**Who needs it**
- An equipment rental firm lends palletizing machines to packing plants for seasonal peaks. Crews change often and the units get knocked about.
- Product: a six-axis collaborative robot arm for palletizing, with its own stand and carton gripper. The control cabinet is separate.

**What it must do**
- Carry 10 kg at 1,300 mm from the shoulder, gripper included.
- Hold a carton's top face level at any height from 200 to 1,400 mm above the floor, 1,200 mm from the stand's axis, on any side.
- Take cartons from 330 × 200 mm upward that stand tight against their neighbours.
- Repeat a placement within ±0.5 mm.
- Run two shifts a day.

**Safety and supply**
- Work beside people to ISO 10218-1 and ISO/TS 15066.
- A stop must neither drop the carton nor let the arm sink onto someone.
- 48 V DC, 500 W rated.

**Hard use**
- Indoors, in cardboard dust: IP54.
- Nothing along the arm that can snag.
- A joint can be exchanged with hand tools.
- Wear can be taken up without dismantling the machine.
- Complete machine at most 80 kg, so that it moves on a hand pallet truck.

**What it must fit**
- Floor: four M12 studs on a 100 mm circle. Two 12 mm dowels on a 128 mm circle, turned 45° from the studs.
- Tool face: ISO 9409-1-50-4-M6, so that customers can fit their own tools.

**Making it**
- 500 a year, by a builder of short-run machinery.
- No long-life dies for metal castings at this volume.
- Assembly by hand at benches, with no single lift over 25 kg.

# The design

## What the pallet asks of the arm

The 10 kg at 1,300 mm alone puts 10 × 9.81 × 1.3 = 128 Nm on the shoulder. With estimated link masses the total is about 320 Nm. I size the structure for the drive's 480 Nm peak.

The links are 590 and 570 mm. The wrist adds 140 mm, which makes 1,300 mm with the tool pointing down. The tool runs 170 mm beside the base axis. At 1,200 mm radius the wrist can therefore rise or sink √(1,160² − 1,048²) = 497 mm from shoulder height.

## Why the stand lifts

A fixed shoulder covers 2 × 497 = 994 mm of height, and the brief asks for 1,200 mm. A longer arm would load every joint more, so the stand lifts. A stroke of 206 mm would do only with the arm straight at both ends; with 600 mm it needs at most 1,096 of its 1,160 mm.

| Choice | Taken | Loses, and why |
|---|---|---|
| Stand | two moving stages, 300 mm each | For the same stroke one moving stage needs 600 + 180 between guides + 44 at the ends = 824 mm. The shoulder then starts 163 mm higher, and the arm is almost straight at the lowest carton. |
| Column metal | aluminium, about 11 kg | Steel in the same sections weighs about 31 kg and breaks the 80 kg limit. |
| Reducers | strain wave | A planetary set with 3 arcmin of play moves the tool 1.1 mm at full reach. |
| Upper arm tube | 127 mm | The forearm's 101.6 mm tube has half the second moment of area: 1.19 against 2.37 × 10⁶ mm⁴. |
| Wiring | through hollow shafts | An outside cable pack snags. |
| Grip | four vacuum cups | Side clamps need gaps between cartons. |

The stages are 138, 124 and 110 mm square with 4.5 mm walls. At 480 Nm the smallest sees about 8 MPa, so guide spacing and stiffness govern. Run out, the guide rows are 180 mm apart and each carries 480 / 0.18 = 2.7 kN. On an upper pad's two lands (2 × 8.5 × 36 mm) that is 4.4 MPa.

A bought telescopic screw drives both stages together at 80 mm/s and 3,000 N. A full stroke takes 7.5 s, so the lift suits changes of layer better than every carton.

## Two joint sizes for six axes

The base, shoulder and elbow share one 166 mm housing; the wrists share one of 106 mm. A third size would save mass at the elbow but add another family of castings and spares.

Joint torque is motor torque × ratio × 0.8 for the reducer.

| Axis | Needed | Rated / peak | Brake at joint |
|---|---|---|---|
| Base | acceleration only | 4 × 120 × 0.8 = 380 / 480 Nm | 540 Nm |
| Shoulder | about 320 Nm | 380 / 480 Nm | 540 Nm |
| Elbow | 70 Nm payload, about 130 in all | 200 / 300 Nm | 300 Nm |
| Wrist 1 | cups level, 10 kg at 140 mm: 14 Nm, plus the wrist | 45 / 64 Nm | 70 Nm |
| Wrist 2 | cups level, 10 kg held 100 mm off centre: 10 Nm | 45 / 64 Nm | 70 Nm |
| Wrist 3 | acceleration only | 45 / 64 Nm | 70 Nm |

The base and shoulder turn at 120°/s, the others at 180°/s. Reducers are sizes 40 and 20. Crossed roller bearings carry each output; at the large one's 131 mm pitch diameter, 480 Nm is a 3.7 kN couple. Both suppliers must confirm these loads.

Sixteen M5 screws clamp the motor carrier, lid and reducer ring to a web in the large housing. At 7 kN each and friction of 0.15 they hold 16.8 kN, against 480 / 0.06 = 8 kN.

The upper arm tube sees 480,000 / 37,300 mm³ = 13 MPa away from its pin holes and about 39 MPa beside them, against a fatigue strength near 97 MPa. Its collars are bonded, with four pins behind each bond.

## One coupling for field exchange

Every link ends in a plug and socket with a dowel and a ring of countersunk radial screws. An elastic band covers the screws. On a large joint twelve M5 screws at 72.5 mm radius take 0.55 kN each in shear at 480 Nm. The fitter opens the cap, unplugs the bus and takes its contacts out of their housing, so that they pass the shaft. Then the band and the screws come off.

## Wires, boards and a safe stop

Twisted silicone wires run through the shafts, 7.2 mm across the largest bundle in a 20 mm lined bore. A grommet over each shaft keeps the twist off the plugs.

Motors have their own 48 V rail. A separate 24 V safety rail feeds brakes and gate drivers. A battery-backed 24 V keeps logic and gripper alive, so a stop leaves the carton held. The vent valve stays shut without current.

Each joint has encoders on rotor and output. The drive reads one and a separate monitor reads the other; either can stop the joint. In the large joints an aluminium bridge takes the drive board's heat to the housing, at 2.2 K/W.

## The gripper

The 70 mm cups stand on 222 × 104 mm centres, 292 × 174 mm over all. At −0.7 bar each can pull 0.07 × 3,848 = 269 N in theory. The pump sits in the tool, so no air line runs along the arm. Four short hoses and one lead remain outside there.

## Pieces for 500 arms a year

| Pieces | Material | Process | What it asks of the shape |
|---|---|---|---|
| Column stages | 6063-T6 | extruded | constant section, screw ports included |
| Glide pads | POM | injection moulded | draft, hollow pegs |
| Housings, elbow, foot | A356 | sand cast, machined | cored rooms, fillets, stock on seats |
| Caps | PC-ABS | injection moulded | 1° draft, even wall |
| Wipers; bands | NBR; silicone | rubber moulded | parts that stretch off the tool |
| Output flanges | 7075-T6 | turned | holes along the axis or square to it |
| Rotor shafts, cable tubes | 42CrMo4 | turned, ground | journals the wheel can reach |
| Carriers, lids, collars, tool flange, gripper bodies, cup stems and sleeves | 6061-T6 | turned, drilled | round forms |
| Arm tubes | 6061-T6 | sawn stock, turned | standard tube |
| Anchor block, heat bridges | 6061-T6 | milled | open pockets and edges |
| Yoke, hatches, socket plate, cup carrier | 6061-T6 | laser cut, drilled | flat |
| Top plate | S235 | laser cut, drilled | flat |
| Shims; gibs; pillar stays | 5052; stainless 301; stainless 304 | laser cut | flat |
| Gaskets | EPDM | die cut | flat |
| Cable liners | PA6 | turned | plain rings |
| Boards | FR4 | etched, reflowed | flat, round or with two flats |

Motors, reducers, bearings, brakes, seals, encoder rings, lift drive, safety edge, pump, cups and connectors are bought.

## Building and servicing

1. Build each motor with its brake aside. Fit bearing, seal and output flange to the housing, then insert reducer ring and motor from the rear.
2. Add the encoder and drive boards.
3. Build the column from the inside out, lowering each stage over the next. Stick the safety edge under the top plate before the plate goes on.
4. Plug the links together outward from the foot, feeding the bus through. Close the caps and mount the gripper.

The boards lie under the cap, with the brake behind them. Set screws near each outer stage's top press steel gibs against two of the four pads there and take up the row's wear from outside. Floor nuts are reached through two hatches.

## Check against the brief

- **10 kg at 1,300 mm:** met for motor torque, 320 of 380 Nm, if the motor keeps its rating when hot. The tubes are strong enough; the stress in the castings has still to be worked out. Reducer and bearing life are to be tested. The gripper is budgeted at 3 kg, which leaves about 7 kg for the carton.
- **200 to 1,400 mm at 1,200 mm radius:** met. The cups reach 1,575 mm, and at the low end 857 − 497 − 379 = −19 mm. The base turns ±360°.
- **Smallest and tightly packed cartons:** met, 292 × 174 mm on 330 × 200 mm, gripped from above.
- **±0.5 mm:** to be tested.
- **Two shifts:** to be tested. The large motor's air gap carries about 15 kPa at 4 Nm, which is high for a closed, uncooled motor. The winding's temperature must be calculated before release.
- **ISO 10218-1, ISO/TS 15066:** to be tested, for the arm also while the lift lowers it. At 1,300 mm, 120°/s is 2.7 m/s, too fast beside people; the controller needs a limit derived from the moving mass. A bare top plate could close on a hand with the lift's peak of 4,000 N, where ISO/TS 15066 allows 140 N. So a soft pressure-sensitive edge hangs 60 mm under the plate. With 50 ms to respond and a ramp of 1 m/s², the lift overruns by 80 × 0.05 + 80² / (2 × 1,000) = 7 mm. The edge has to yield 15 mm below 140 N, which its supplier must confirm. Inside it at least 25 mm stay open between plate and wipers, room for a finger. The cabinet also stops the lift when a joint's drive or monitor reports a stop or falls silent.
- **Stop:** brakes exceed the static loads and the gripper stays powered. The sink while a brake closes, an estimated 3 mm, is to be tested. The lift's supplier must state what its brake holds.
- **48 V:** met for the motors; brakes, logic and gripper take 24 V from the cabinet. **500 W:** the average over a cycle is to be calculated, then tested. At full reach and speed the shoulder alone delivers 320 × 2.09 = 670 W. The feed allows 20 A, and the controller must share it, so not every axis has full torque and speed at once.
- **IP54:** to be tested.
- **Nothing to snag along the arm:** met between foot and gripper. The supply cable hangs in a loop beside the stand, with the safety edge's lead tied to it. The gripper's hoses and lead still need a cover.
- **Joint exchange:** met, with hex keys, side cutters for the cable ties and a contact extractor.
- **Wear adjustment:** missed in part. The pads at the foot of each moving stage have no set screws; new shims there mean taking the column apart. These rows too must be made adjustable with the column assembled; how to reach them has to be worked out.
- **80 kg:** to be weighed. The budget is 64.7 kg; adding up the links gives about 73 kg, and the adjusters at the stage feet come on top. With the arm folded and the lift run in, the centre of mass lies an estimated 800 mm up and 100 mm off the axis. Loose on a pallet truck, the machine would tip off its 138 mm foot. It therefore needs a pallet, not in the model yet, 1,200 × 800 × 144 mm, that has four M12 studs like the floor's; the nuts go on before the lift runs in. Such a pallet weighs about 25 kg; the buyer must be asked whether it counts toward the 80 kg. Standing, this tips only beyond atan((400 − 100) / 944) = 17.6°. On forks 540 mm across, with the base turned so that the 100 mm point along them, it tips beyond atan(270 / 944) = 16°. They point mainly along the shoulder's axis, so that axis, not the links, goes along the forks; across them the 100 mm would leave only atan((270 − 100) / 944) = 10°.
- **Floor and tool faces:** the tool face is met, with four M6 on 50 mm and a 31.5 mm recess. The floor pattern matches, but both dowel holes are 12 mm without play; one needs clearance, the other a slot.
- **500 a year, no long-life casting dies:** met with sand castings.
- **25 kg lifts:** met; a large joint is under 10 kg by estimate. Setting the finished machine on its studs needs a hoist.

Three weak spots remain. With dry guides and the loaded arm over a corner at full height, the lift needs an estimated 2,900 N of its 3,000 N. That assumes a friction of 0.2, to be measured before the lift is ordered. Joint travel is limited in software only, without hard stops; these must be added, or the limits made safety-rated. The heavy corner of the large housing and the elbow's large flange must be checked for shrinkage on first castings.

The model that follows still lacks the adjusters at the stage feet, the play at the floor dowels, the cover for the gripper's hoses and lead, and the pallet. They hold up its release, because the brief's demands depend on them.

design.py (build123d, millimetres) builds the pieces and their assembly, and ends with product, the parts list, where each made piece names the folder of its shop programs. Its other words: bodies: what moves as one, the first standing still; joins: how the copies of a body hold; joints: a tree, each at 0 in the pose drawn; stops: copies that meet at the end of a range; couples: gears, screws, belts and cables; order: each copy with the way it comes from, and how far; show: about six seconds of the product at work; stands: false if it is held, hung or bolted down; mounted: what a wall, door or bench holds; yearly: how many are made in a year; spec: the ratings, loads, sizes and flows of such a product; drives: what moves each axis; tools: tool points with their payload; unit: two parts of one bought reducer or screw; harnesses: wires and cables with their ends, holds and runs, cut to length. Part 1 of 4:

FILE: design.py
"""Six-axis collaborative palletizing arm, 10 kg at 1,300 mm, with its lifting column and vacuum gripper."""

from math import atan2, cos, degrees, dist, radians, sin, tan
from types import SimpleNamespace

from build123d import *


UPPER_ARM, FOREARM, TOOL_FACE = 590, 570, 117
BASE_TURN, SHOULDER_LEAN, FOREARM_RISE, TOOL_TURN = 11.5, 14, 2.5, 4

# Fits
SLIP = 0.03  # off the diameter of a pilot
PLUG_PLAY = 0.12  # off the diameter of the plug between two links
K5 = 0.01  # on the diameter of a ground bearing journal
G6 = 0.01  # off the diameter of a ground journal that slides into its bearing
PRESS = 0.04  # on the diameter of the cable tube's seat
PIN_PLAY = 0.1  # on the diameter of a hole that a dowel only passes
BOND = 0.06  # off the diameter of a bonded seat
LEAD, BREAK = 0.5, 0.3  # lead-in chamfers
SEAM_GAP = 1  # between a housing and the link that turns on it
COARSE = {2: 0.4, 2.5: 0.45, 3: 0.5, 4: 0.7, 5: 0.8, 6: 1, 8: 1.25, 12: 1.75}
CORE = {2: 1.6, 2.5: 2.05, 3: 2.5, 4: 3.3, 5: 4.2, 6: 5, 8: 6.8}
CLEAR = {2: 2.4, 2.5: 2.7, 3: 3.4, 4: 4.5, 5: 5.5, 6: 6.6, 8: 9, 12: 13.5}
HEAD = {2: (3.8, 1.5), 2.5: (4.5, 2), 3: (5.5, 2.5), 4: (7, 3), 5: (8.5, 4), 6: (10, 5), 8: (13, 6)}  # ISO 4762: head, key
BOARD_HOLE = {3: 3.2, 4: 4.3}
SUNK = 0.3  # a countersunk head lies this far under its face

# Common to both joint sizes
SEAM_SLANT, CAP_BEVEL = 16, 14
CAP_DRAFT = 1  # the caps leave their mould
GASKET, GASKET_GAP = 3, 2  # sponge, squeezed by a third; the stack under the cap strays by 0.2
BAND_T, BAND_GRIP = 1.8, 1  # depth of a band's seat, and how far its bore is moulded under it
CAST_FILLET, PAD_RISE = 3, 1
BALL_W, SPRING_H, LIP = 7, 1.5, 1.5  # rotor bearings, their wave spring and its shoulder
BOARD_T, SPACER, RISER, BOARD_SCREW = 1.6, 5, 16, (3, 12)
SENSOR_H, SENSOR_GAP, RING_W, RING_LIP, RING_HUB = 0.9, 0.4, 2, 1.4, 4  # the iC-MU150's package and air gap, and its magnet rings
TAIL_BALL_W, TAIL_RECESS, TAIL_OUT, TUBE_OUT = 4, 4, 3.5, 15.5  # the cable tube's bearing; how far shaft and tube stand over the brake
PIN_SLOT = 1  # pilots centre flexspline and circular spline, so their dowels stand in radial slots and only clock them
DISC_PLAY = 0.1  # the brake's disc slides on its hub
O_CORD, O_GROOVE_W, O_GROOVE_H = 1, 1.4, 0.8
LINER_L, GROMMET_L, GROMMET_WALL = 8, 2.6, 0.6
STAY_T, WASHER_T = 1.52, 0.8
CLAMP_WALL, CLAMP_SLIT, CLAMP_SCREW = 5, 0.4, (2, 8)  # the slit hub of the output's encoder ring
NECK_LIP, NECK_CONE, NECK_H = 1.2, 6, 11  # the sleeve grommet that grips the bus over each hollow shaft
SEAL_GRIP = 0.2  # on the diameter, at a shaft seal's lip and at its seat

# Nets of the plugs, by pin
BUS_PINS = {name: ["+48V"] * poles + ["+24V", "CANH"] + ["GND"] * poles + ["SAFE", "CANL"] for name, poles in (("Arm", 4), ("Wrist", 2))}
BUS_PINS["Tool"] = ["+24V", "CANH", "GND", "CANL"]
BUS_D = {"Arm": 7.2, "Wrist": 5.5, "Tool": 3}  # across each bundle
ENCODER_PINS = ["MONITOR_24V", "PERMIT", "CANH", "CANL", "+5V", "ROTOR_SELECT", "ROTOR_SCK", "ROTOR_MISO", "ROTOR_MOSI", "GND", "IU", "IV", "IW"]
BRAKE_PINS = ["BRAKE_FEED", "BRAKE"]
TOOL_PINS = ["TOOL_24V", "VACUUM", "GND", "VENT", "PUMP"]
LIFT_PINS = ["U", "V", "W", "BRAKE_FEED", "BRAKE", "FRAME", "+5V", "GND", "DATA+", "DATA-", "TOP", "BOTTOM"]


def joint_size(**sizes):
    """A joint's sizes, with the heights that follow from them. z runs along its axis from the side port's centre toward the cap; the port points along +x."""
    j = SimpleNamespace(**sizes)
    j.mouth, j.plug_end, j.neck_d = SEAM_GAP - j.out, -j.out - j.socket, j.port_d - 2 * BAND_T
    j.web_front = j.bearing_z + j.bearing_w
    j.web_back = j.web_front + j.web
    j.lid_z = j.web_back + j.spline_w
    j.carrier_z = j.lid_z + j.lid_t
    j.pillar_z = j.carrier_z + j.carrier_flange
    j.iron_end = j.iron_z + j.iron
    j.brake_z = j.rear_ball_z + BALL_W + SPRING_H + LIP
    j.tail_z = j.brake_z + 1
    j.brake_top = j.brake_z + j.brake_w
    j.stay_top = j.brake_top + STAY_T
    j.shaft_end, j.tube_end = j.brake_top + TAIL_OUT, j.brake_top + TUBE_OUT
    j.tail_ball_z = j.shaft_end - TAIL_RECESS - TAIL_BALL_W
    j.tail_seal_z = j.tail_ball_z - 1 - j.tail_seal_w
    j.reader_z = j.stay_top + SPACER
    j.ring_z = j.reader_z + BOARD_T + SENSOR_H + SENSOR_GAP
    j.driver_z = j.stay_top + RISER
    j.post_z = j.driver_z + BOARD_T
    j.post_top = j.post_z + j.post
    return j


ARM = joint_size(  # J1 to J3
    name="Arm", d=166, out=92, port_d=158, port=108, blend=10, mouth_edge=1.5, seam=62, top=116, crown=108, cap_edge=11, cap_pocket=9,
    wall=4, cap_wall=2.5,
    plug_d=145, socket=18, port_bore=126, port_flange=8, band_w=17, radial=(5, 12), radials=12, dowel=(4, 10), dowel_r=68,
    seal_d=158, seal_w=5, seal_back=-85.5, dish_z=-89,
    bearing_d=156, bearing_bore=106, bearing_w=18, bearing_z=-81, race_d=131,
    outer_pcd=147, outer=(4, 30), inner_pcd=116, inner=(5, 20), race_screws=12,
    web=14, web_bore=110, pilot=2, spline_d=135, spline_w=25, spline_pcd=120, spline=(5, 45), splines=16, lid_pilot=106,
    cup_d=102, cup_wall=0.6, cup_z=-77, boss_d=68, boss_bore=36, boss_w=9, boss_pcd=52, boss=(8, 20), bosses=8, boss_pin=(6, 16),
    cam_w=16, cam_web=4, cam_pcd=33.5, cam=(3, 10), cams=6,
    shaft_z=-34, shaft_d=40, shaft_bore=27, seat_d=44, collar_d=48, tail_d=38, flat=17.5, tail_ball_d=32, tail_seal_d=31, tail_seal_w=4,
    ball_d=52, ball_race=44.5, ball_shoulder=47, front_ball_z=-19, rear_ball_z=27, shaft_seal_d=52, shaft_seal_w=5,
    lid_t=4, lid_hub=60, lid_pcd=125, lid=(3, 10), guide_pin=(4, 40), carrier_d=110, carrier_flange=7, carrier_bore=100, lead_hole=11,
    stator_d=104, stator_bore=74, iron_z=-14, iron=32, winding=7, winding_bore=77, air_gap=0.7,
    brake_d=100, brake_w=20, brake_plate=3, brake_pcd=90, brake=(4, 30), disc_d=78, disc_w=3, hub_d=48, hub_w=12, hub_af=44, grub=(3, 6),
    ring_d=64, track_r=28.75, reader_d=104, post=30, post_thread=4, post_af=7, stay_lug=13, post_stud=6,
    board_d=132, board_w=98, board_bore=34, reader_plug=22, brake_plug=7, bus_plugs={"J1": (38, 13), "J2": (38, -13), "J6": (20, 32)},
    tube_d=25.4, tube_bore=22, tube_seat=25, tube_tip=24, tube_z=-85, liner_d=22.4,
)
WRIST = joint_size(  # J4 to J6
    name="Wrist", d=106, out=70, port_d=102, port=70, blend=6, mouth_edge=1, seam=45, top=82, crown=64, cap_edge=8, cap_pocket=7,
    wall=3.5, cap_wall=2,
    plug_d=90, socket=13, port_bore=74, port_flange=6, band_w=12, radial=(4, 10), radials=8, dowel=(3, 8), dowel_r=41,
    seal_d=100, seal_w=4, seal_back=-64.5, dish_z=-67,
    bearing_d=98, bearing_bore=56, bearing_w=12, bearing_z=-61, race_d=77,
    outer_pcd=91, outer=(3, 20), inner_pcd=64, inner=(3, 12), race_screws=8,
    web=10, web_bore=62, pilot=1.5, spline_d=85, spline_w=12, spline_pcd=75, spline=(3, 30), splines=8, lid_pilot=57,
    cup_d=51, cup_wall=0.4, cup_z=-58, boss_d=41, boss_bore=22, boss_w=7.5, boss_pcd=32, boss=(4, 16), bosses=6, boss_pin=(4, 12),
    cam_w=9, cam_web=3, cam_pcd=21, cam=(2, 8), cams=4,
    shaft_z=-33, shaft_d=25, shaft_bore=17, seat_d=28, collar_d=31, tail_d=24, flat=11.5, tail_ball_d=21, tail_seal_d=20, tail_seal_w=3,
    ball_d=37, ball_race=28.8, ball_shoulder=32, front_ball_z=-23, rear_ball_z=8, shaft_seal_d=35, shaft_seal_w=4,
    lid_t=3, lid_hub=42, lid_pcd=75, lid=(3, 8), guide_pin=(3, 24), carrier_d=66, carrier_flange=6, carrier_bore=57.5, lead_hole=7,
    stator_d=60, stator_bore=38, iron_z=-15, iron=16, winding=5.5, winding_bore=44, air_gap=0.5,
    brake_d=62, brake_w=13, brake_plate=2, brake_pcd=52, brake=(3, 20), disc_d=44, disc_w=2, hub_d=30, hub_w=8, hub_af=27, grub=(3, 3),
    ring_d=34, track_r=13.5, reader_d=66, post=25, post_thread=3, post_af=5.5, stay_lug=11, post_stud=5,
    board_d=86, board_w=66, board_bore=22, reader_plug=14, brake_plug=1, bus_plugs={"J1": (25.5, 9), "J2": (25.5, -9)},
    tube_d=15.875, tube_bore=12.7, tube_seat=15, tube_tip=14.5, tube_z=-64, liner_d=13,
)
GREASE_Z, GREASE = -57, (5, 8)  # grease plugs of the large housings
COIL_ROOM = 1  # round the large motor's potted end turns, which reach into a groove in its lid
COIL_FLOOR = ARM.iron_z - ARM.winding - COIL_ROOM
ROTOR_HUB, ROTOR_YOKE, ROTOR_WEB, ROTOR_OVERHANG = 50, 62, 6, 5  # the large rotor is a pot whose rim passes over the lid's hub

# The heat of a large drive board goes through a soft pad and an aluminium bridge to a ledge in the housing: 2.2 K/W
HEAT_PAD, HEAT_PAD_GAP, HEAT_PAD_AT = (54, 26, 2), 1.5, (-4.5, -37.5)  # under the MOSFETs and shunts
BRIDGE_W, BRIDGE_H, BRIDGE_T, BRIDGE_TIP, BRIDGE_CORNER = 64, 24, 4, -24, 1.5
BRIDGE_D, BRIDGE_BORE, BRIDGE_PCD, BRIDGE_SPREAD, BRIDGE_SCREW = 155, 138, 146.5, 18, (3, 30)  # the reducer passes the ledge's bore
LEDGE_D, LEDGE_T = 156, 8
BRIDGE_TOP = ARM.driver_z - HEAT_PAD_GAP
LEDGE_Z = BRIDGE_TOP - BRIDGE_H

# Tubes and their collars
TUBE_WALL, TUBE_PLAY, PLUG_SHORT = 3.175, 0.4, 0.5
UPPER_D, COLLAR_H, COLLAR_RIM, COLLAR_TIP = 127, 36, 12, 134
COLLAR_SEAT = 4
FORE_D, FORE_RING = 101.6, 12
FORE_SPIGOT, FORE_BORE = 30, 88
UPPER_PIN, UPPER_PIN_Z, FORE_PIN, FORE_PIN_Z = (6, 12), 20, (4, 8), 15  # four sunk pins, so far from each tube's end, clock and centre its collar and back the bond
ELBOW_OFFSET, ELBOW_THROAT = 78, 10
ELBOW_ROWS = (158, 155, 147, 134, 119, 107, 102)  # diameters, at even angles round the bend
ELBOW_WALL, ELBOW_FLANGE = 4, 9
ELBOW_PIVOT = (ARM.port_d / 2 + ELBOW_THROAT, 0, -ARM.band_w)
ELBOW_REACH = ELBOW_PIVOT[0] + WRIST.band_w
UPPER_L = UPPER_ARM - 2 * (ARM.port + COLLAR_SEAT)
FORE_L = FOREARM - ELBOW_REACH - WRIST.port - 2 * FORE_RING

# Foot
FOOT_D, FOOT_H, FOOT_RIM, FOOT_ROOT, FOOT_WAIST, FOOT_FLARE = 224, 88, 11, 14, 148, 48
FOOT_PCD, FOOT_BOLT, FOOT_SEAT, FOOT_SPOT = 196, (8, 25), 10, 18
FOOT_WALL, FOOT_DOWEL, FOOT_DOWEL_OUT, FOOT_SLOT = 5, (8, 16), 6, 2  # the foot slips over its dowels with a hole and a slot
INLET_Y, INLET_Z, INLET_W, INLET_H, INLET_T, INLET_CORNER, INLET_BOSS = 98, 35, 46, 34, 6.35, 4, (54, 56)
INLET_BORE, INLET_HOLES, INLET_SCREW, INLET_TAP = 28, (36, 24), (3, 12), 7
INLET_GASKET, INLET_GAP = 1, 0.85  # solid rubber, free and squeezed
M23 = SimpleNamespace(  # flanged M23 x 1 receptacle and its panel cut-out; the plug goes 12 in
    flange=26, flange_t=3.5, pitch=19.8, screw=(2.5, 8), cut_out=20, tail=12, thread=23, barrel=18, bore=19.5, depth=14, key=2, pin_pcd=12, pin_l=7,
)

# Lifting column
STAGES = (138, 124, 110)
STAGE_TOPS = (590, 814, 1037)
STAGE_L = 560  # of the two that move
STAGE_FEET = (0, STAGE_TOPS[1] - STAGE_L, STAGE_TOPS[2] - STAGE_L)
STAGE_STROKE, STAGE_OUT = 300, 188  # each stage's travel in the one below it, 600 in all, and how far it is run out
STAGE_CORNER, FLUTE_W, FLUTE_H, FLUTE_PITCHES = 10, 7, 0.8, (39, 32, 32)
STAGE_WALL, RIB_H, RIB_W = 4.5, 14, 16
ROW_PITCH, ROW_END, ANCHOR_SCREW_Z, GLIDE_PEG = 54, 22, 17, 12
FAR_FACES = (1, 2)  # of the four, counted from +x
GLIDE_GAP = (STAGES[0] - STAGES[1]) / 2 - STAGE_WALL
GLIDE_H, GLIDE_T, GLIDE_LAND, GLIDE_RELIEF, GLIDE_RAMP = 40, 1.3, 8.5, 0.3, 2
PEG_GRIP, PEG_DRAFT, PEG_WALL, PEG_PASS = 0.1, 0.5, 1.6, 12.3  # the hollow pegs hold the pads' grease
SHIM_T = 1.21  # nominal: one or two stock gauges, in steps of 0.08, fill each measured gap until it has no play
PEG_L, PEG_MOUTH = SHIM_T + STAGE_WALL - SUNK, GLIDE_PEG + 2 * BREAK
GIB_T, GIB_SCREW, GIB_ROWS = 0.91, (8, 8), (14, 27)  # set screws, so far under a stage's top, preload its pads to 150 N a land and take up wear
TRIM_OUT, TRIM_UP, TRIM_DOWN = 3, 3, 8
TRIM_PLAY, WIPER_LIP, WIPER_GRIP = 0.05, 1, 0.3
ANCHOR_T, ANCHOR_PCD, ANCHOR_BOLT, ANCHOR_SCREW, ANCHOR_TAP = 25.4, 100, 12, (8, 20), 18
FLOOR_DOWEL, FLOOR_DOWEL_PCD = 12, 128  # two dowels in the floor take the base's torque
ANCHOR_SIDE, ANCHOR_LEAD = STAGES[0] - 2 * STAGE_WALL - 0.2, 1.5  # nominal: milled to suit each batch of profiles
WINDOW, WINDOW_Z, WINDOW_RIM = (90, 52, 8), 87, 5  # one in each far face, between the pads' tracks; a ratchet reaches two anchors through each
HATCH, HATCH_T, HATCH_HOLES, HATCH_SCREW = (122, 70, 6), 6.35, (110, 52), (4, 10)
HATCH_GASKET, HATCH_SEAT = 2, 1.4  # sponge, squeezed by 30% in a seat that is deeper than the flute
BREATHER = SimpleNamespace(thread=20.955, pitch=1.814, core=19, length=8, af=24, head=8, bore=15, gauze=20)  # G1/2: the column draws its air through it as it runs out
YOKE_SIDE, YOKE_T, YOKE_PIN, YOKE_PIN_SUNK = STAGES[1] - 2 * STAGE_WALL - 1, 12.7, (6, 16), 1
YOKE_Z, YOKE_PIN_DEPTH = STAGE_FEET[1] + ROW_END - YOKE_T / 2, YOKE_PIN[1] + YOKE_PIN_SUNK - STAGE_WALL
PLATE, PLATE_T, PLATE_CORNER = 244, 15.88, 6
PORT_PITCH, PORT_BOSS, PLATE_SCREW, PORT_TAP, PLATE_DOWEL, PLATE_DOWEL_PCD = 92, 14, (8, 35), 24, (6, 20), 96
SAFETY_EDGE, EDGE_ROOM, EDGE_H = (234, 234, 12), (164, 164, 6), 60  # round the wipers, so that a hand on their ledges meets it before the plate
PLATE_SLOT, PLATE_SLOT_W, PLATE_SLOT_DEPTH = 2, PLATE_DOWEL[0] + 2 * SLIP, 11  # the plate slips over its dowels with a hole and a slot
LIFT = SimpleNamespace(  # the bought drive inside the column
    pilot=25, foot_w=62, foot_pcd=70, flange_t=8, screw=(5, 20), foot=(5, 35), tap=14, motor_d=60, motor_h=180, socket_z=53,
    spindle_d=25, nut_h=30, collar_h=10, bell_d=70, flange_d=96, flange_pcd=84, tube_d=50, rod_d=40, head_d=60, head_h=16, head_pcd=44, head=(8, 25),
)
MOTOR_TOP, ROD_TOP = ANCHOR_T + LIFT.motor_h, STAGE_TOPS[2] - 2 * STAGE_OUT
NUT_TOP = MOTOR_TOP + LIFT.nut_h
LIFT_RATED, LIFT_PEAK, LIFT_SPEED = 3000, 4000, 80  # N and mm/s at the plate; dry guides (friction 0.2) ask 2,900 N at full height with the loaded arm over a corner

# Tool flange: ISO 9409-1-50-4-M6
ISO_D, ISO_PCD, ISO_RECESS, ISO_DEPTH, ISO_PIN, ISO_SCREW, ISO_STEP = 63, 50, 31.5, 6, (6, 12), (6, 20), 6.5
DIAMOND_WAIST, DIAMOND_TIP = 0.45, 0.75  # times the diameter: the pilot centres the gripper, so its pin is relieved and only clocks it
DIAMOND_PRESS = 0.02  # on its p6 shank
FLANGE_H, FLANGE_TAPER, FLANGE_FLOOR, ISO_TAP = TOOL_FACE - WRIST.out, 9, 18, 12  # the tapped holes are blind
TOOL_SOCKET_Z, TOOL_SPOT, SPOT_DEPTH, TOOL_THREAD, TOOL_THREAD_L = -21, 15, 0.8, (10, 1), 8  # the socket is on the flange's far side
TOOL_PLUG, TOOL_PLUG_RISE, TOOL_PLUG_L = 8, 22, 22
TOOL_BOARD_D, TOOL_BOARD_PCD, TIE_X, TIE_PITCH, TIE_HOLE = 68, 56, 12, 6, 3
SOCKET_PEG, PEG_HOLE = (-2, -16), 3  # for the peg of the Micro-Fit socket

# Gripper, measured down from the tool face
CAN_D, CAN_TOP, CAN_END, CARRIER_TOP = 82.55, 8, 140, 165
CAN_BORE, CAN_SPIGOT, CAN_SCREW, ADAPTER_BORE, ADAPTER_SEAT = 77, 12, (4, 10), 20, 10
KEY_PIN, KEY_ANGLE, KEY_Z, NOTCH_W, NOTCH_H = (4, 8), 112.5, 3.5, 4.05, 6  # a pin and a notch clock each end of the can
GLAND_THREAD, GLAND_Z, GLAND_H, PUMP_CABLE_D = (12, 1.5), 45, 20, 4.8
CUPS_X, CUPS_Y, CUP_D, CUP_H, CUP_LIP = 222, 104, 70, 45, 262
CARRIER_T, CARRIER_W, CARRIER_ARM, CARRIER_FILLET = 9.53, 78, 42, 12
CARRIER_PITCH, CARRIER_SCREW, CARRIER_TAP, PUMP_TAP, AIR_TAP = 48, (6, 20), 13, 8, 7
SLEEVE_D, SLEEVE_H, STEM_D, STEM_THREAD, NUT_AF, NUT_H = 34, 30, 31, 12, 18, 10.8
STEM_TOP, STEM_BORE, STEM_BORE_L = CARRIER_TOP - SLEEVE_H - 13, 7, 66
G_QUARTER, G_PITCH, G_LENGTH = 13.157, 1.337, 10  # G1/4
AIR_THREAD, AIR_Z, AIR_BORE, FITTING_D, FITTING_L, ELBOW_RISE = 5, 147, 8, 11, 16, 10
VENT_ROWS, VENT_AF, VENT_H = (90, 100, 110), 8, 4  # the pump's exhaust and the vent valve breathe through sintered plugs in the can
PUMP_D, PUMP_H, PUMP_FOOT, PUMP_FOOT_T, PUMP_PCD, PUMP_SCREW = 52, 56, 72, 4, 62, (4, 10)

UP = (Align.CENTER, Align.CENTER, Align.MIN)
DOWN = (Align.CENTER, Align.CENTER, Align.MAX)
FLIP = Rot(180, 0, 0)


def chamfered(outline):
    """The corners of an outline of (diameter, z) or (diameter, z, chamfer), as (radius, z)."""
    corners, out = [(p[0] / 2, p[1]) for p in outline], []
    for k, (here, given) in enumerate(zip(corners, outline)):
        if len(given) == 2:
            out.append(here)
            continue
        for other in (corners[k - 1], corners[(k + 1) % len(corners)]):
            share = given[2] / dist(here, other)
            out.append(tuple(a + (b - a) * share for a, b in zip(here, other)))
    return out


def half_section(outline, rounded=(), radius=CAST_FILLET):
    """The sketch of a turned shape; the corners listed in rounded get the radius."""
    with BuildSketch(Plane.XZ) as sketch:
        Polygon(*chamfered(outline), align=None)
        if rounded:
            fillet([v for v in sketch.vertices() if any(dist((2 * v.X, v.Y), p) < 0.01 for p in rounded)], radius)
    return sketch.sketch


def ring_outline(bore, d, z, width, edge=LEAD):
    return [(bore, z, edge), (d, z, edge), (d, z + width, edge), (bore, z + width, edge)]


def circle_of(pcd, count, z=0, start=None, down=False):
    """Places on a pitch circle, half a pitch off the x axis unless start says otherwise."""
    start = 180 / count if start is None else start
    return [Rot(0, 0, start + 360 * k / count) * Pos(pcd / 2, 0, z) * (FLIP if down else Pos()) for k in range(count)]


def round_about(d, count, z, start=None):
    """Places round a cylinder, each looking outward."""
    return [at * Rot(0, 90, 0) for at in circle_of(d, count, z, start)]


def corners_of(x, y, z=0):
    return [Pos(a * x / 2, b * y / 2, z) for a, b in ((1, 1), (-1, 1), (-1, -1), (1, -1))]


def flat_plate(outline, thickness):
    """Extrudes a rounded rectangle of (length, width, corner radius)."""
    with BuildPart() as plate:
        with BuildSketch():
            RectangleRounded(*outline)
        extrude(amount=thickness)
    return plate.part


def grown(outline, by):
    length, width, corner = outline
    return length + 2 * by, width + 2 * by, corner + by


def drill(places, d, depth):
    with Locations(*places):
        Cylinder(d / 2, depth, align=DOWN, mode=Mode.SUBTRACT)


def core_depth(thread, depth):
    return depth + 3 * COARSE[thread]


def tap(places, thread, depth):
    drill(places, thread, depth)
    drill(places, CORE[thread], core_depth(thread, depth))


def sink_d(thread):
    return 2.24 * thread + 2 * SUNK  # ISO 10642


def countersink(places, thread, depth, over=0):
    """The cone may run on over the face, so that it breaks cleanly out of a round one."""
    with Locations(*(at * Pos(0, 0, over) for at in places)):
        CounterSinkHole(CLEAR[thread] / 2, sink_d(thread) / 2 + over, depth + over, 90)


# Every link ends in the same socket or plug: a pilot, a dowel and a ring of radial screws under a band.

def port_of(j):
    return Pos(j.port, 0, 0) * Rot(0, 90, 0)


def seam_plane(j, lift=0):
    return Plane(Pos(0, 0, j.seam) * Rot(0, -SEAM_SLANT, 0)).offset(lift)


def radial_places(j, d, z=0):
    return round_about(d, j.radials, z - j.band_w / 2)


def dowel_depth(j):
    return j.dowel[1] / 2 + 1


def cut_socket(j, at, through):
    bore = [(0, 0), (j.plug_d + 2 * LEAD, 0), (j.plug_d, -LEAD), (j.plug_d, -j.socket), (j.port_bore, -j.socket), (j.port_bore, -through), (0, -through)]
    revolve(at * half_section(bore), Axis.Z.located(at), mode=Mode.SUBTRACT)
    countersink([at * p for p in radial_places(j, j.neck_d)], j.radial[0], j.socket / 2, BREAK)
    drill([at * Pos(j.dowel_r, 0, -j.socket)], j.dowel[0], dowel_depth(j))


def cut_band_seat(j, at):
    rebate = [(j.neck_d, 0), (j.port_d + 2, 0), (j.port_d + 2, -j.band_w), (j.neck_d, -j.band_w)]
    revolve(at * half_section(rebate), Axis.Z.located(at), mode=Mode.SUBTRACT)


def cut_plug(j, face, end):
    drill(radial_places(j, j.plug_d, face), j.radial[0], (j.plug_d - j.port_bore) / 2 + 1)
    drill([Pos(j.dowel_r, 0, end) * FLIP], j.dowel[0], dowel_depth(j))


def housing_skin(j, stock=0):
    """Barrel and side port with the blend between them; stock lengthens the three ends."""
    with BuildPart() as skin:
        with Locations((0, 0, j.mouth - stock)):
            Cylinder(j.d / 2, 2 * j.d, align=UP, rotation=(0, 0, 180))
        with Locations(Rot(0, 90, 0)):
            Cylinder(j.port_d / 2, j.port + stock, align=UP)
        fillet([e for e in skin.edges() if e.geom_type not in (GeomType.LINE, GeomType.CIRCLE)], j.blend)
        split(bisect_by=seam_plane(j, stock), keep=Keep.BOTTOM)
    return skin.part


def bridge_places(z):
    return [circle_of(BRIDGE_PCD, 1, z, side * BRIDGE_SPREAD - 90)[0] for side in (-1, 1)]


def bridge_ledge(stock):
    floor, foot = LEDGE_Z - PAD_RISE, LEDGE_Z - LEDGE_T
    outline = [(BRIDGE_BORE, foot), (ARM.d, foot - PAD_RISE), (ARM.d, floor), (LEDGE_D, floor), (LEDGE_D - 2 * (stock + PAD_RISE), LEDGE_Z + stock), (BRIDGE_BORE, LEDGE_Z + stock)]
    with BuildPart() as ledge:
        revolve(half_section(outline), Axis.Z)
        with BuildSketch(Plane.XZ.offset(ARM.d / 2)):
            Rectangle(BRIDGE_W + 2, ARM.d)
        extrude(amount=-ARM.d / 4, taper=2, mode=Mode.INTERSECT)
    return ledge.part


def housing_room(j, stock=0):
    """The cored room behind the web and in the port; stock raises the reducer's pad and the heat bridge's ledge."""
    bore, floor, pad = j.d - 2 * j.wall, j.web_back - PAD_RISE, j.spline_d
    with BuildPart() as room:
        with Locations(Rot(0, 90, 0)):
            Cylinder(j.port_d / 2 - j.wall, j.port - j.socket - j.port_flange, align=UP)
        fillet(room.faces().sort_by(Axis.X)[-1].edges(), CAST_FILLET - 1)
        split(bisect_by=Plane.XY.offset(floor + CAST_FILLET + 1))
        barrel = [(0, j.web_back + stock), (pad - 2 * (stock + PAD_RISE), j.web_back + stock), (pad, floor), (bore, floor), (bore, j.top), (0, j.top)]
        revolve(Rot(0, 0, 180) * half_section(barrel, [(bore, floor)]), Axis.Z)
        if j is ARM:
            add(bridge_ledge(stock), mode=Mode.SUBTRACT)
    return room.part


def housing_seats(j):
    """From the mouth inward: lip seal, output bearing, relief for its inner ring, pilot of the circular spline."""
    return [(j.seal_d, j.mouth, LEAD), (j.seal_d, j.seal_back), (j.bearing_d, j.seal_back, BREAK), (j.bearing_d, j.web_front),
            (j.race_d + 3, j.web_front), (j.race_d + 3, j.web_front + 1), (j.web_bore, j.web_front + 1), (j.web_bore, j.web_back, LEAD)]


def guide_pin_place(j, z):
    """One long dowel in the web clocks circular spline, lid and carrier."""
    return Pos(-j.spline_pcd / 2, 0, z)


def housing(j):
    with BuildPart() as part:
        add(housing_skin(j))
        chamfer(part.faces().sort_by(Axis.Z)[0].edges(), j.mouth_edge)
        add(housing_room(j), mode=Mode.SUBTRACT)
        seats = [(0, j.mouth - 1), (j.d, j.mouth - 1), (j.d, j.mouth), *housing_seats(j), (j.web_bore + 4, j.web_back), (j.web_bore + 4, j.web_back + 1), (0, j.web_back + 1)]
        revolve(half_section(seats), Axis.Z, mode=Mode.SUBTRACT)
        cut_band_seat(j, port_of(j))
        cut_socket(j, port_of(j), j.socket + j.port_flange)
        drill(circle_of(j.outer_pcd, j.race_screws, j.web_front, down=True), j.outer[0], j.web + 1.5)
        drill(circle_of(j.spline_pcd, j.splines, j.web_front, down=True), j.spline[0], j.web)
        drill([guide_pin_place(j, j.web_back)], j.guide_pin[0], j.web)
        if j is ARM:
            countersink(round_about(j.d, 2, GREASE_Z), GREASE[0], 3.2)
            drill(round_about(j.d, 2, GREASE_Z), GREASE[0], GREASE[1] + 2)
            drill(round_about(j.d, 2, GREASE_Z), CORE[GREASE[0]], (j.d - j.web_bore) / 2 + 1)
            drill(bridge_places(LEDGE_Z), BRIDGE_SCREW[0], LEDGE_T + PAD_RISE)
    return part.part


def make_heat_bridge():
    """A shelf under the drive board's power stage, on a curved leg that is bedded on the ledge in thermal paste."""
    with BuildPart() as part:
        with BuildSketch() as plan:
            Circle(BRIDGE_D / 2)
            with Locations((0, BRIDGE_TIP)):
                Rectangle(BRIDGE_W, BRIDGE_D, align=(Align.CENTER, Align.MAX), mode=Mode.INTERSECT)
            fillet(plan.vertices().group_by(Axis.Y)[-1], BRIDGE_CORNER)
        extrude(amount=BRIDGE_H)
        Cylinder(BRIDGE_BORE / 2, BRIDGE_H - BRIDGE_T, align=UP, mode=Mode.SUBTRACT)
        drill(bridge_places(BRIDGE_H), CLEAR[BRIDGE_SCREW[0]], BRIDGE_H)
    return part.part


def heat_pad():
    with BuildPart() as part:
        Box(*HEAT_PAD, align=UP)
    return part.part


def post_places(j, z):
    return circle_of(j.spline_pcd, 4, z)


def cap_form(j, inset=0):
    """The cap's outside, with a bevel round its flat crown, run on below its seam; with inset, its inside."""
    slope, floor = tan(radians(CAP_DRAFT)), j.post_top + j.cap_wall
    radius = lambda z: j.d / 2 - inset - (z - j.seam) * slope
    pocket, top = j.cap_pocket / 2 + 0.8 * inset, j.top - inset
    brim = top - (radius(top) - j.crown / 2) * tan(radians(CAP_BEVEL))
    outline = [(0, 0), (2 * radius(0), 0), (2 * radius(brim), brim), (j.crown, top), (0, top)]
    with BuildPart() as form:
        revolve(half_section(outline, outline[2:3], j.cap_edge - inset), Axis.Z)
        with Locations(*post_places(j, floor - inset)):
            Cone(pocket, pocket + 2 * slope * j.post, j.post, align=UP, mode=Mode.SUBTRACT)
    return form.part


def cap(j):
    with BuildPart() as part:
        add(cap_form(j))
        add(cap_form(j, j.cap_wall), mode=Mode.SUBTRACT)
        split(bisect_by=seam_plane(j, GASKET_GAP))
        drill(post_places(j, j.post_top + j.cap_wall), CLEAR[j.post_thread], j.cap_wall)
    return part.part


def gasket_ellipses(j):
    return [(d / 2 / cos(radians(SEAM_SLANT)), d / 2) for d in (j.d - 0.6, j.d - 2 * j.wall - 1)]


def gasket(j):
    outside, inside = gasket_ellipses(j)
    with BuildPart() as part:
        with BuildSketch():
            Ellipse(*outside)
            Ellipse(*inside, mode=Mode.SUBTRACT)
        extrude(amount=GASKET)
    return part.part


def band(j):
    with BuildPart() as part:
        with BuildSketch():
            Circle(j.port_d / 2)
            Circle(j.neck_d / 2 - BAND_GRIP, mode=Mode.SUBTRACT)  # stretched onto the neck, and captive between its shoulder and the next link
        extrude(amount=j.band_w - 0.2)
    return part.part


def output_flange_outline(j):
    plug, race, pilot, nose = j.plug_d - PLUG_PLAY, j.race_d - 4, j.bearing_bore - SLIP, j.boss_bore - SLIP
    step, tip = j.bearing_z + j.pilot, j.cup_z + j.boss_w - 1
    return [(j.liner_d, j.dish_z, BREAK), (j.port_bore, j.dish_z), (j.port_bore, j.plug_end, LEAD), (plug, j.plug_end, 1), (plug, j.seal_back, 1), (race, j.seal_back),
            (race, j.bearing_z, BREAK), (pilot, j.bearing_z), (pilot, step, BREAK), (j.boss_d, step), (j.boss_d, j.cup_z, BREAK), (nose, j.cup_z), (nose, tip, LEAD),
            (j.tube_seat, tip, LEAD), (j.tube_seat, j.tube_z), (j.liner_d, j.tube_z)]


def output_flange(j):
    with BuildPart() as part:
        revolve(half_section(output_flange_outline(j)), Axis.Z)
        drill(circle_of(j.inner_pcd, j.race_screws, j.bearing_z), CLEAR[j.inner[0]], j.bearing_z - j.dish_z)
        drill(circle_of(j.boss_pcd, j.bosses, j.cup_z), CLEAR[j.boss[0]], j.cup_z - j.dish_z)
        drill(circle_of(j.boss_pcd, 2, j.cup_z, 0), j.boss_pin[0], j.boss_pin[1] / 2 + 0.5)
        cut_plug(j, -j.out, j.plug_end)
    return part.part


def cable_tube_outline(j, stock=0):
    """Ground in one setting at its seat in the flange, where the rotor's tail seal and bearing run, and at the tip that carries the encoder's ring."""
    seat, track, tip = (d + 2 * stock for d in (j.tube_seat + PRESS, j.tube_seat - G6, j.tube_tip - G6))
    (_, nose), (tail, top), (root, _) = cable_tube_journals(j)
    return [(j.tube_bore, j.dish_z + LINER_L + 2), (j.liner_d, j.dish_z + LINER_L + 0.5), (j.liner_d, j.tube_z),
            (seat, j.tube_z, LEAD + stock), (seat, nose), (j.tube_d, nose + 1), (j.tube_d, tail - 1), (track, tail),
            (track, top), (tip, root), (tip, j.tube_end, BREAK + stock),
            (j.liner_d, j.tube_end), (j.liner_d, j.tube_end - LINER_L - 0.5), (j.tube_bore, j.tube_end - LINER_L - 2)]


def cable_tube_journals(j):
    top = j.tail_ball_z + TAIL_BALL_W + 1
    return (j.tube_z, j.cup_z + j.boss_w + 1), (j.tail_seal_z - 2, top), (top + 2, j.tube_end)


def liner_outline(j):
    seat, rim = j.liner_d - 2 * BOND, j.tube_tip - 0.2  # the encoder's ring comes off over the rim
    return [(j.tube_bore - 2, -LINER_L), (seat, -LINER_L, BREAK), (seat, 0), (rim, 0), (rim, 2, BREAK), (j.tube_bore - 2, 2, 1.2)]


def turned(outline):
    with BuildPart() as part:
        revolve(half_section(outline), Axis.Z)
    return part.part


def rotor_shaft_outline(j, stock=0):
    journal, seat, tail = j.shaft_d + K5 + 2 * stock, j.seat_d - BOND, j.tail_d - BOND
    shoulder, collar, bore = j.front_ball_z + BALL_W, j.iron_end + 3, j.tail_ball_d + SLIP
    return [(j.shaft_bore, j.shaft_z), (journal, j.shaft_z, BREAK + stock), (journal, shoulder), (seat, shoulder, BREAK), (seat, j.iron_end), (j.collar_d, j.iron_end),
            (j.collar_d, collar), (seat, collar), (seat, j.rear_ball_z), (journal, j.rear_ball_z), (journal, j.tail_z), (tail, j.tail_z), (tail, j.shaft_end, BREAK),
            (bore, j.shaft_end, BREAK), (bore, j.tail_ball_z), (j.tail_seal_d, j.tail_ball_z), (j.tail_seal_d, j.tail_seal_z), (j.shaft_bore, j.tail_seal_z)]


def cam_tap(j):
    return j.cam[1] - j.cam_web + 1


def rotor_shaft(j):
    with BuildPart() as part:
        revolve(half_section(rotor_shaft_outline(j)), Axis.Z)
        with Locations((j.flat, 0, j.tail_z)):  # the flat drives the brake's hub, and takes the set screws
            Box(j.tail_d, j.tail_d, j.shaft_end - j.tail_z, align=(Align.MIN, Align.CENTER, Align.MIN), mode=Mode.SUBTRACT)
        tap(circle_of(j.cam_pcd, j.cams, j.shaft_z, down=True), j.cam[0], cam_tap(j))
    return part.part


def motor_lid_outline(j):
    front, step, hub = j.lid_z - j.pilot, j.carrier_z + j.pilot, j.front_ball_z + BALL_W
    nose, spigot, seal = j.lid_pilot - SLIP, j.stator_d - SLIP, j.lid_z - j.pilot + j.shaft_seal_w
    return [(j.shaft_seal_d, front, BREAK), (nose, front, BREAK), (nose, j.lid_z), (j.spline_d, j.lid_z, BREAK), (j.spline_d, j.carrier_z, BREAK), (spigot, j.carrier_z),
            (spigot, step, BREAK), (j.lid_hub, step), (j.lid_hub, hub, BREAK), (j.ball_d, hub, BREAK), (j.ball_d, j.front_ball_z), (j.ball_shoulder, j.front_ball_z),
            (j.ball_shoulder, seal), (j.shaft_seal_d, seal)]


def motor_lid(j):
    with BuildPart() as part:
        revolve(half_section(motor_lid_outline(j)), Axis.Z)
        if j is ARM:
            with BuildSketch(Plane.XY.offset(COIL_FLOOR)):
                Circle(j.carrier_bore / 2)
                Circle(j.stator_bore / 2, mode=Mode.SUBTRACT)
            extrude(amount=j.winding, mode=Mode.SUBTRACT)
        drill(circle_of(j.spline_pcd, j.splines, j.carrier_z), CLEAR[j.spline[0]], j.lid_t)
        drill([guide_pin_place(j, j.carrier_z)], j.guide_pin[0] + PIN_PLAY, j.lid_t)
        countersink(circle_of(j.lid_pcd, 2, j.lid_z, down=True), j.lid[0], j.lid_t)
    return part.part


def motor_carrier_outline(j):
    return [(j.stator_d, j.carrier_z, LEAD), (j.spline_d, j.carrier_z, BREAK), (j.spline_d, j.pillar_z, BREAK), (j.carrier_d, j.pillar_z), (j.carrier_d, j.brake_z, 1),
            (j.ball_shoulder, j.brake_z), (j.ball_shoulder, j.brake_z - LIP), (j.ball_d, j.brake_z - LIP), (j.ball_d, j.rear_ball_z, LEAD),
            (j.carrier_bore, j.rear_ball_z), (j.carrier_bore, j.iron_end), (j.stator_d, j.iron_end)]


def lead_hole_place(j):
    return round_about(j.carrier_d, 1, (j.iron_end + j.rear_ball_z) / 2 - 1, 180)[0]


def motor_carrier(j):
    with BuildPart() as part:
        revolve(half_section(motor_carrier_outline(j)), Axis.Z)
        drill(circle_of(j.spline_pcd, j.splines, j.pillar_z), CLEAR[j.spline[0]], j.carrier_flange)
        drill(post_places(j, j.pillar_z), j.post_thread, j.carrier_flange)
        drill([guide_pin_place(j, j.pillar_z)], j.guide_pin[0] + PIN_PLAY, j.carrier_flange)
        drill(circle_of(j.lid_pcd, 2, j.pillar_z), j.lid[0], j.carrier_flange)
        drill(circle_of(j.brake_pcd, 3, j.brake_z, 0), j.brake[0], j.brake_z - j.rear_ball_z)
        drill([lead_hole_place(j)], j.lead_hole, (j.carrier_d - j.carrier_bore) / 2 + 1)
    return part.part


def stay_bore(j):
    return j.ring_d + 4


def pillar_stay(j):
    """Screwed on with the brake and clamped on the pillars, which it props against a push on the cap."""
    with BuildPart() as part:
        with BuildSketch():
            Circle(j.brake_d / 2)
            for angle in (45, 135):
                SlotCenterToCenter(j.spline_pcd, j.stay_lug, rotation=angle)
            Circle(stay_bore(j) / 2, mode=Mode.SUBTRACT)
        extrude(amount=STAY_T)
        drill(post_places(j, STAY_T), CLEAR[j.post_thread], STAY_T)
        drill(reader_places(j, STAY_T), CLEAR[BOARD_SCREW[0]], STAY_T)
        drill(circle_of(j.brake_pcd, 3, STAY_T, 0), CLEAR[j.brake[0]], STAY_T)
    return part.part


def reader_places(j, z):
    return circle_of(j.brake_pcd, 3, z)


def encoder_board(j):
    """It stands on the brake's magnet, clear of the pillars that carry the cap."""
    with BuildPart() as part:
        with BuildSketch():
            Circle(j.reader_d / 2)
            Circle(j.shaft_bore / 2, mode=Mode.SUBTRACT)
        extrude(amount=BOARD_T)
        drill(reader_places(j, BOARD_T), BOARD_HOLE[BOARD_SCREW[0]], BOARD_T)
    return part.part


def drive_board(j):
    with BuildPart() as part:
        with BuildSketch():
            Circle(j.board_d / 2)
            Rectangle(j.board_w, j.board_d, mode=Mode.INTERSECT)  # wires pass the flats
            Circle(j.board_bore / 2, mode=Mode.SUBTRACT)
        extrude(amount=BOARD_T)
        drill(post_places(j, BOARD_T), BOARD_HOLE[j.post_thread], BOARD_T)
    return part.part



def race(seat, pitch, z, width, edge):
    mid, vee = z + width / 2, width / 6
    return [(seat, z, edge), (pitch, z), (pitch, mid - vee), (pitch + 2 * vee, mid), (pitch, mid + vee), (pitch, z + width), (seat, z + width, edge)]


def bearing_outer(j):
    with BuildPart() as part:
        revolve(half_section(race(j.bearing_d, j.race_d + 0.1, j.bearing_z, j.bearing_w, LEAD)), Axis.Z)
        drill(circle_of(j.outer_pcd, j.race_screws, j.web_front), CLEAR[j.outer[0]], j.bearing_w)
    return part.part


def bearing_inner(j):
    with BuildPart() as part:
        revolve(half_section(race(j.bearing_bore, j.race_d, j.bearing_z, j.bearing_w, LEAD)), Axis.Z)
        drill(circle_of(j.inner_pcd, j.race_screws, j.web_front), j.inner[0], j.bearing_w)
    return part.part


def circular_spline(j):
    bore, pilot, groove = j.cup_d + 0.4, j.web_bore - SLIP, j.web_bore + 2 * O_GROOVE_W
    recess = j.lid_z - j.pilot - 0.3
    outline = [(bore, j.web_back - 3), (pilot, j.web_back - 3, LEAD), (pilot, j.web_back + O_GROOVE_H), (groove, j.web_back + O_GROOVE_H), (groove, j.web_back),
               (j.spline_d, j.web_back, LEAD), (j.spline_d, j.lid_z, LEAD), (groove, j.lid_z), (groove, j.lid_z - O_GROOVE_H), (pilot, j.lid_z - O_GROOVE_H),
               (pilot, j.lid_z), (j.lid_pilot, j.lid_z, LEAD), (j.lid_pilot, recess), (bore, recess)]
    with BuildPart() as part:
        revolve(half_section(outline), Axis.Z)
        drill(circle_of(j.spline_pcd, j.splines, j.lid_z), CLEAR[j.spline[0]], j.spline_w)
        with BuildSketch(Plane(guide_pin_place(j, j.web_back))):
            SlotCenterToCenter(PIN_SLOT, j.guide_pin[0] + PIN_PLAY)
        extrude(amount=j.spline_w, mode=Mode.SUBTRACT)
    return part.part


def flexspline(j):
    inside, rim, boss = j.cup_d - 2 * j.cup_wall, j.lid_z - j.pilot - 1, j.cup_z + j.boss_w
    outline = [(j.boss_bore, j.cup_z, LEAD), (j.cup_d, j.cup_z, 1), (j.cup_d, rim), (inside, rim), (inside, j.cup_z + j.cup_wall, 1),
               (j.boss_d, j.cup_z + j.cup_wall), (j.boss_d, boss, LEAD), (j.boss_bore, boss)]
    with BuildPart() as part:
        revolve(half_section(outline), Axis.Z)
        drill(circle_of(j.boss_pcd, j.bosses, boss), j.boss[0], j.boss_w)
        with BuildSketch(Plane.XY.offset(j.cup_z)), PolarLocations(j.boss_pcd / 2, 2):
            SlotCenterToCenter(PIN_SLOT, j.boss_pin[0] + SLIP)
        extrude(amount=j.boss_w, mode=Mode.SUBTRACT)
    return part.part


def wave_generator(j):
    d, back, web = j.cup_d - 2 * j.cup_wall - 0.3, j.lid_z - j.pilot - 1, j.shaft_z - j.cam_web
    outline = [(j.shaft_bore, web), (0.7 * j.cup_d, web), (0.7 * j.cup_d, back - j.cam_w), (d, back - j.cam_w, 1), (d, back, LEAD),
               (j.shaft_d + SLIP, back, LEAD), (j.shaft_d + SLIP, j.shaft_z), (j.shaft_bore, j.shaft_z)]
    with BuildPart() as part:
        revolve(half_section(outline), Axis.Z)
        drill(circle_of(j.cam_pcd, j.cams, j.shaft_z), CLEAR[j.cam[0]], j.cam_web)
    return part.part


def stator(j):
    d, coil, front, back = j.stator_d - BOND, j.carrier_bore - 2, j.iron_z - j.winding, j.iron_end + j.winding
    return turned([(j.stator_bore, j.iron_z), (j.winding_bore, j.iron_z), (j.winding_bore, front, 1.5), (coil, front, 1.5), (coil, j.iron_z), (d, j.iron_z),
                   (d, j.iron_end, LEAD), (coil, j.iron_end), (coil, back, 1.5), (j.winding_bore, back, 1.5), (j.winding_bore, j.iron_end), (j.stator_bore, j.iron_end)])


def rotor(j):
    ring = ring_outline(j.seat_d, j.stator_bore - 2 * j.air_gap, j.iron_z, j.iron)
    if j is WRIST:
        return turned(ring)
    nose, web = j.iron_z + ROTOR_OVERHANG, j.iron_end - ROTOR_WEB
    return turned([(j.seat_d, nose, LEAD), (ROTOR_HUB, nose), (ROTOR_HUB, web), (ROTOR_YOKE, web), (ROTOR_YOKE, j.iron_z), *ring[1:]])


def brake_body(j):
    """Pressure plate, spacer, armature, and the magnet with its coil and springs."""
    bore, plate, top = j.hub_d + 2, j.brake_z + j.brake_plate, j.brake_top
    armature = plate + j.disc_w + 0.4
    magnet = armature + j.brake_plate
    outline = [(bore, j.brake_z), (j.brake_d, j.brake_z, BREAK), (j.brake_d, magnet), (j.brake_d - 3, magnet), (j.brake_d - 3, magnet + 0.5), (j.brake_d, magnet + 0.5),
               (j.brake_d, top, LEAD), (bore, top, LEAD), (bore, armature), (j.disc_d + 2, armature), (j.disc_d + 2, plate), (bore, plate)]
    with BuildPart() as part:
        revolve(half_section(outline), Axis.Z)
        drill(circle_of(j.brake_pcd, 3, top, 0), CLEAR[j.brake[0]], j.brake_w)
        drill(reader_places(j, top), BOARD_SCREW[0], SPACER)
    return part.part


def hub_section(j, play=0):
    with BuildSketch() as section:
        Circle((j.hub_d + play) / 2)
        Rectangle(j.hub_af + play, j.hub_af + play, rotation=45, mode=Mode.INTERSECT)
    return section.sketch


def grub_places(j, d):
    """The set screws of the brake's hub and of the rotor's encoder ring, over the shaft's flat."""
    return [round_about(d, 1, z, 0)[0] for z in (j.tail_z + j.hub_w - 2.5, j.shaft_end - 1.9)]

def brake_hub(j):
    """Square outside; its bore has the flat of the rotor shaft's tail."""
    with BuildPart() as part:
        extrude(Pos(0, 0, j.tail_z) * hub_section(j), j.hub_w)
        with BuildSketch():
            Circle(j.tail_d / 2)
            with Locations((j.flat + BOND / 2, 0)):
                Rectangle(j.tail_d, j.tail_d, align=(Align.MIN, Align.CENTER), mode=Mode.SUBTRACT)
        extrude(amount=j.top, mode=Mode.SUBTRACT)
        chamfer(part.faces().sort_by(Axis.Z)[0].inner_wires()[0].edges(), 0.2)
        chamfer(part.faces().sort_by(Axis.Z)[-1].outer_wire().edges(), LEAD)
        drill(grub_places(j, j.hub_d)[:1], j.grub[0], j.hub_d / 2 - j.flat)
    return part.part


def brake_disc(j):
    """It floats on the hub, so the armature clamps it against the pressure plate."""
    with BuildPart() as part:
        with BuildSketch(Plane.XY.offset(j.brake_z + j.brake_plate + 0.2)):
            Circle(j.disc_d / 2)
            add(hub_section(j, DISC_PLAY), mode=Mode.SUBTRACT)
        extrude(amount=j.disc_w)
    return part.part


def motor_ring(j):
    """A cup over the shaft's end, set to its air gap with a gauge and locked by a set screw on the flat."""
    face = j.reader_z - SENSOR_H - SENSOR_GAP
    lip, disc, foot = face - RING_LIP, face - RING_W, face - RING_W - RING_HUB - 1
    with BuildPart() as part:
        revolve(half_section([(j.tail_d, foot, BREAK), (j.hub_d, foot), (j.hub_d, disc), (j.ring_d, disc), (j.ring_d, face), (j.shaft_bore, face), (j.shaft_bore, lip), (j.tail_d, lip)]), Axis.Z)
        drill(grub_places(j, j.hub_d)[1:], j.grub[0], j.hub_d / 2 - j.flat)
    return part.part


def clamp_screw_place(j):
    return Pos(-(j.tube_tip + CLAMP_WALL) / 2, CLAMP_SCREW[1] / 2, j.ring_z + RING_W + (RING_HUB + CLAMP_SLIT) / 2) * Rot(-90, 0, 0)


def output_ring(j):
    """Set to its air gap with a gauge. Half of its hub is slit free of the disc, and a screw draws the two jaws round the tube."""
    hub, disc, (thread, length), seat = j.tube_tip + 2 * CLAMP_WALL, j.ring_z + RING_W, CLAMP_SCREW, clamp_screw_place(j)
    with BuildPart() as part:
        revolve(half_section([(j.tube_tip, j.ring_z, 0.2), (j.ring_d, j.ring_z), (j.ring_d, disc), (hub, disc), (hub, disc + RING_HUB), (j.tube_tip, disc + RING_HUB)]), Axis.Z)
        with Locations((0, 0, disc)):
            Box(hub, hub + 2, CLAMP_SLIT, align=(Align.MAX, Align.CENTER, Align.MIN), mode=Mode.SUBTRACT)
            Box(hub, CLAMP_SLIT, RING_HUB, align=(Align.MAX, Align.CENTER, Align.MIN), mode=Mode.SUBTRACT)
        with Locations(seat * Pos(HEAD[thread][0] / 2 + 0.2, 0, 0)):
            Box(hub, RING_HUB, hub, align=(Align.MAX, Align.CENTER, Align.MIN), mode=Mode.SUBTRACT)
        drill([seat], CLEAR[thread], length / 2)
        drill([seat], thread, hub / 2)
    return part.part


def lip_seal(bore, d, width):
    """A radial shaft seal, open toward +z."""
    bore, d = bore - SEAL_GRIP, d + SEAL_GRIP
    return turned([(bore + 2, 0), (d, 0, BREAK), (d, width, BREAK), (d - 3, width), (d - 3, 1.2), (bore + 4, 1.2), (bore + 2.4, width - 1.8), (bore, width - 2.1), (bore, width - 2.7)])


def slim_seal(bore, d, width):
    bore, d = bore - SEAL_GRIP, d + SEAL_GRIP
    return turned([(bore + 1.2, 0), (d, 0, BREAK), (d, width, BREAK), (d - 1.6, width), (d - 1.6, 0.8), (bore + 2.2, 0.8), (bore + 1, width - 0.6), (bore, width - 0.8), (bore, width - 1.4)])


def wave_spring(j):
    with BuildPart() as part:
        with BuildSketch():
            Circle(j.ball_d / 2 - 0.5)
            Circle(j.ball_shoulder / 2 - 0.5, mode=Mode.SUBTRACT)
        extrude(amount=SPRING_H)
    return part.part


def grommet(j):
    d, bore = j.lead_hole - 2 * BOND, j.lead_hole - 2 * GROMMET_WALL
    return turned([(bore, -GROMMET_L), (d, -GROMMET_L, BREAK), (d, 0), (d + 3, 0), (d + 3, 1, BREAK), (bore, 1, LEAD)])


def bus_grommet(j, bore):
    """A conical sleeve grommet in the drive board, whose top is z = 0."""
    seat, rim, bell, under = j.board_bore + SEAL_GRIP, j.board_bore + 1.6, j.board_bore - 4, -BOARD_T - NECK_LIP
    return turned([(bell, under), (seat - 1, under), (rim, -BOARD_T), (seat, -BOARD_T), (seat, 0), (rim, 0), (rim, NECK_LIP), (bore + 4, NECK_CONE + 1), (bore + 4, NECK_H, LEAD),
                   (bore, NECK_H, LEAD), (bore, NECK_CONE - 1), (bell, NECK_LIP)])


def o_ring(bore, cord):
    with BuildPart() as part:
        Torus((bore + cord) / 2, cord / 2)
    return part.part


def standoff(j, length):
    with BuildPart() as part:
        with BuildSketch():
            RegularPolygon(j.post_af / 2, 6, major_radius=False, rotation=30)
        extrude(amount=length)
        Cylinder(j.post_thread / 2, j.post_stud, align=DOWN)
        drill([Pos(0, 0, length)], j.post_thread, j.post_stud + 1)
    return part.part


def screw(outline, key, depth):
    with BuildPart() as part:
        revolve(half_section(outline), Axis.Z)
        with BuildSketch(Plane.XY.offset(outline[-1][1])):
            RegularPolygon(key / 2, 6, major_radius=False)
        extrude(amount=-depth, mode=Mode.SUBTRACT)
    return part.part


def socket_screw(d, length):
    head, key = HEAD[d]
    return screw([(0, -length), (d, -length, 0.12 * d), (d, 0), (head, 0), (head, d, 0.1 * d), (0, d)], key, 0.55 * d)


def sunk_screw(d, length):
    return screw([(0, -length), (d, -length, 0.1 * d), (d, -0.62 * d), (2.24 * d, 0), (0, 0)], {3: 2, 4: 2.5, 5: 3, 8: 5}[d], 0.44 * d)


def button_screw(d, length):
    head, key = {4: (7.6, 2.5), 6: (10.5, 4), 8: (14, 5)}[d]
    return screw([(0, -length), (d, -length, 0.1 * d), (d, 0), (head, 0), (head, 0.08 * d), (0.9 * head, 0.22 * d), (0.46 * head, 0.55 * d), (0, 0.55 * d)], key, 0.33 * d)


def set_screw(d, length):
    return screw([(0, -length), (d, -length, 0.12 * d), (d, 0), (0, 0)], d / 2, 0.39 * d)


def dowel(d, length):
    return turned([(0, 0), (d, 0, 0.1 * d), (d, length, 0.1 * d), (0, length)])


def diamond_pin(d, length):
    """The lower half is the round shank; the upper half is a slip fit that bears on two lands only, on the Y axis."""
    shank, head = d + DIAMOND_PRESS, d - SLIP
    with BuildPart() as part:
        revolve(half_section([(0, 0), (shank, 0, 0.1 * d), (shank, length / 2), (head, length / 2), (head, length, 0.1 * d), (0, length)]), Axis.Z)
        with BuildSketch(Plane.XY.offset(length / 2)):
            Circle(d)
            Polygon((DIAMOND_WAIST * d, 0), (0, DIAMOND_TIP * d), (-DIAMOND_WAIST * d, 0), (0, -DIAMOND_TIP * d), mode=Mode.SUBTRACT)
        extrude(amount=length / 2, mode=Mode.SUBTRACT)
    return part.part


# Links

def arm_collar_outline():
    plug, end, seat = ARM.plug_d - PLUG_PLAY, PLUG_SHORT - ARM.socket, UPPER_D + TUBE_PLAY
    lip = UPPER_D - 2 * TUBE_WALL
    return [(ARM.port_bore, end, LEAD), (plug, end, 1), (plug, 0), (ARM.port_d, 0, BREAK), (ARM.port_d, COLLAR_RIM), (COLLAR_TIP, COLLAR_H), (seat, COLLAR_H, LEAD),
            (seat, COLLAR_SEAT), (lip, COLLAR_SEAT), (lip, 0), (ARM.port_bore, -3)]


def make_arm_collar():
    with BuildPart() as part:
        revolve(half_section(arm_collar_outline()), Axis.Z)
        cut_plug(ARM, 0, PLUG_SHORT - ARM.socket)
        drill(round_about(ARM.port_d, 4, COLLAR_SEAT + UPPER_PIN_Z), UPPER_PIN[0], (ARM.port_d - UPPER_D) / 2 + 1)
    return part.part


def forearm_collar_outline():
    plug, end, spigot, tip = WRIST.plug_d - PLUG_PLAY, PLUG_SHORT - WRIST.socket, FORE_D - 2 * TUBE_WALL - TUBE_PLAY, FORE_RING + FORE_SPIGOT
    return [(WRIST.port_bore, end, LEAD), (plug, end, 1), (plug, 0), (FORE_D, 0), (FORE_D, FORE_RING), (spigot, FORE_RING), (spigot, tip, 1),
            (FORE_BORE, tip, LEAD), (FORE_BORE, FORE_RING - 4), (WRIST.port_bore, 1)]


def make_forearm_collar():
    with BuildPart() as part:
        revolve(half_section(forearm_collar_outline()), Axis.Z)
        cut_plug(WRIST, 0, PLUG_SHORT - WRIST.socket)
        drill(round_about(FORE_D, 4, FORE_RING + FORE_PIN_Z), *FORE_PIN)
    return part.part


def tube_outline(d, length):
    return ring_outline(d - 2 * TUBE_WALL, d, 0, length, BREAK)


def tube_pin_places(d, length, z):
    return round_about(d, 4, z) + round_about(d, 4, length - z)


def link_tube(d, length, pin_d, pin_z):
    with BuildPart() as part:
        revolve(half_section(tube_outline(d, length)), Axis.Z)
        drill(tube_pin_places(d, length, pin_z), pin_d + PIN_PLAY, TUBE_WALL + 1)
    return part.part


def make_upper_arm_tube():
    return link_tube(UPPER_D, UPPER_L, UPPER_PIN[0], UPPER_PIN_Z)


def make_forearm_tube():
    return link_tube(FORE_D, FORE_L, FORE_PIN[0], FORE_PIN_Z)


ELBOW_PORT = Pos(ELBOW_REACH, 0, -ELBOW_OFFSET) * Rot(0, 90, 0)


def elbow_bend(inset=0):
    """The reducing bend between the elbow's two sockets."""
    with BuildPart() as bend:
        for k, d in enumerate(ELBOW_ROWS):
            at = Pos(ELBOW_PIVOT) * Rot(0, -90 * k / (len(ELBOW_ROWS) - 1), 0) * Pos(-ELBOW_THROAT - d / 2, 0, 0)
            with BuildSketch(Plane(at * Rot(0, 0, -45))):
                Circle(d / 2 - inset)
        loft()
    return bend.part
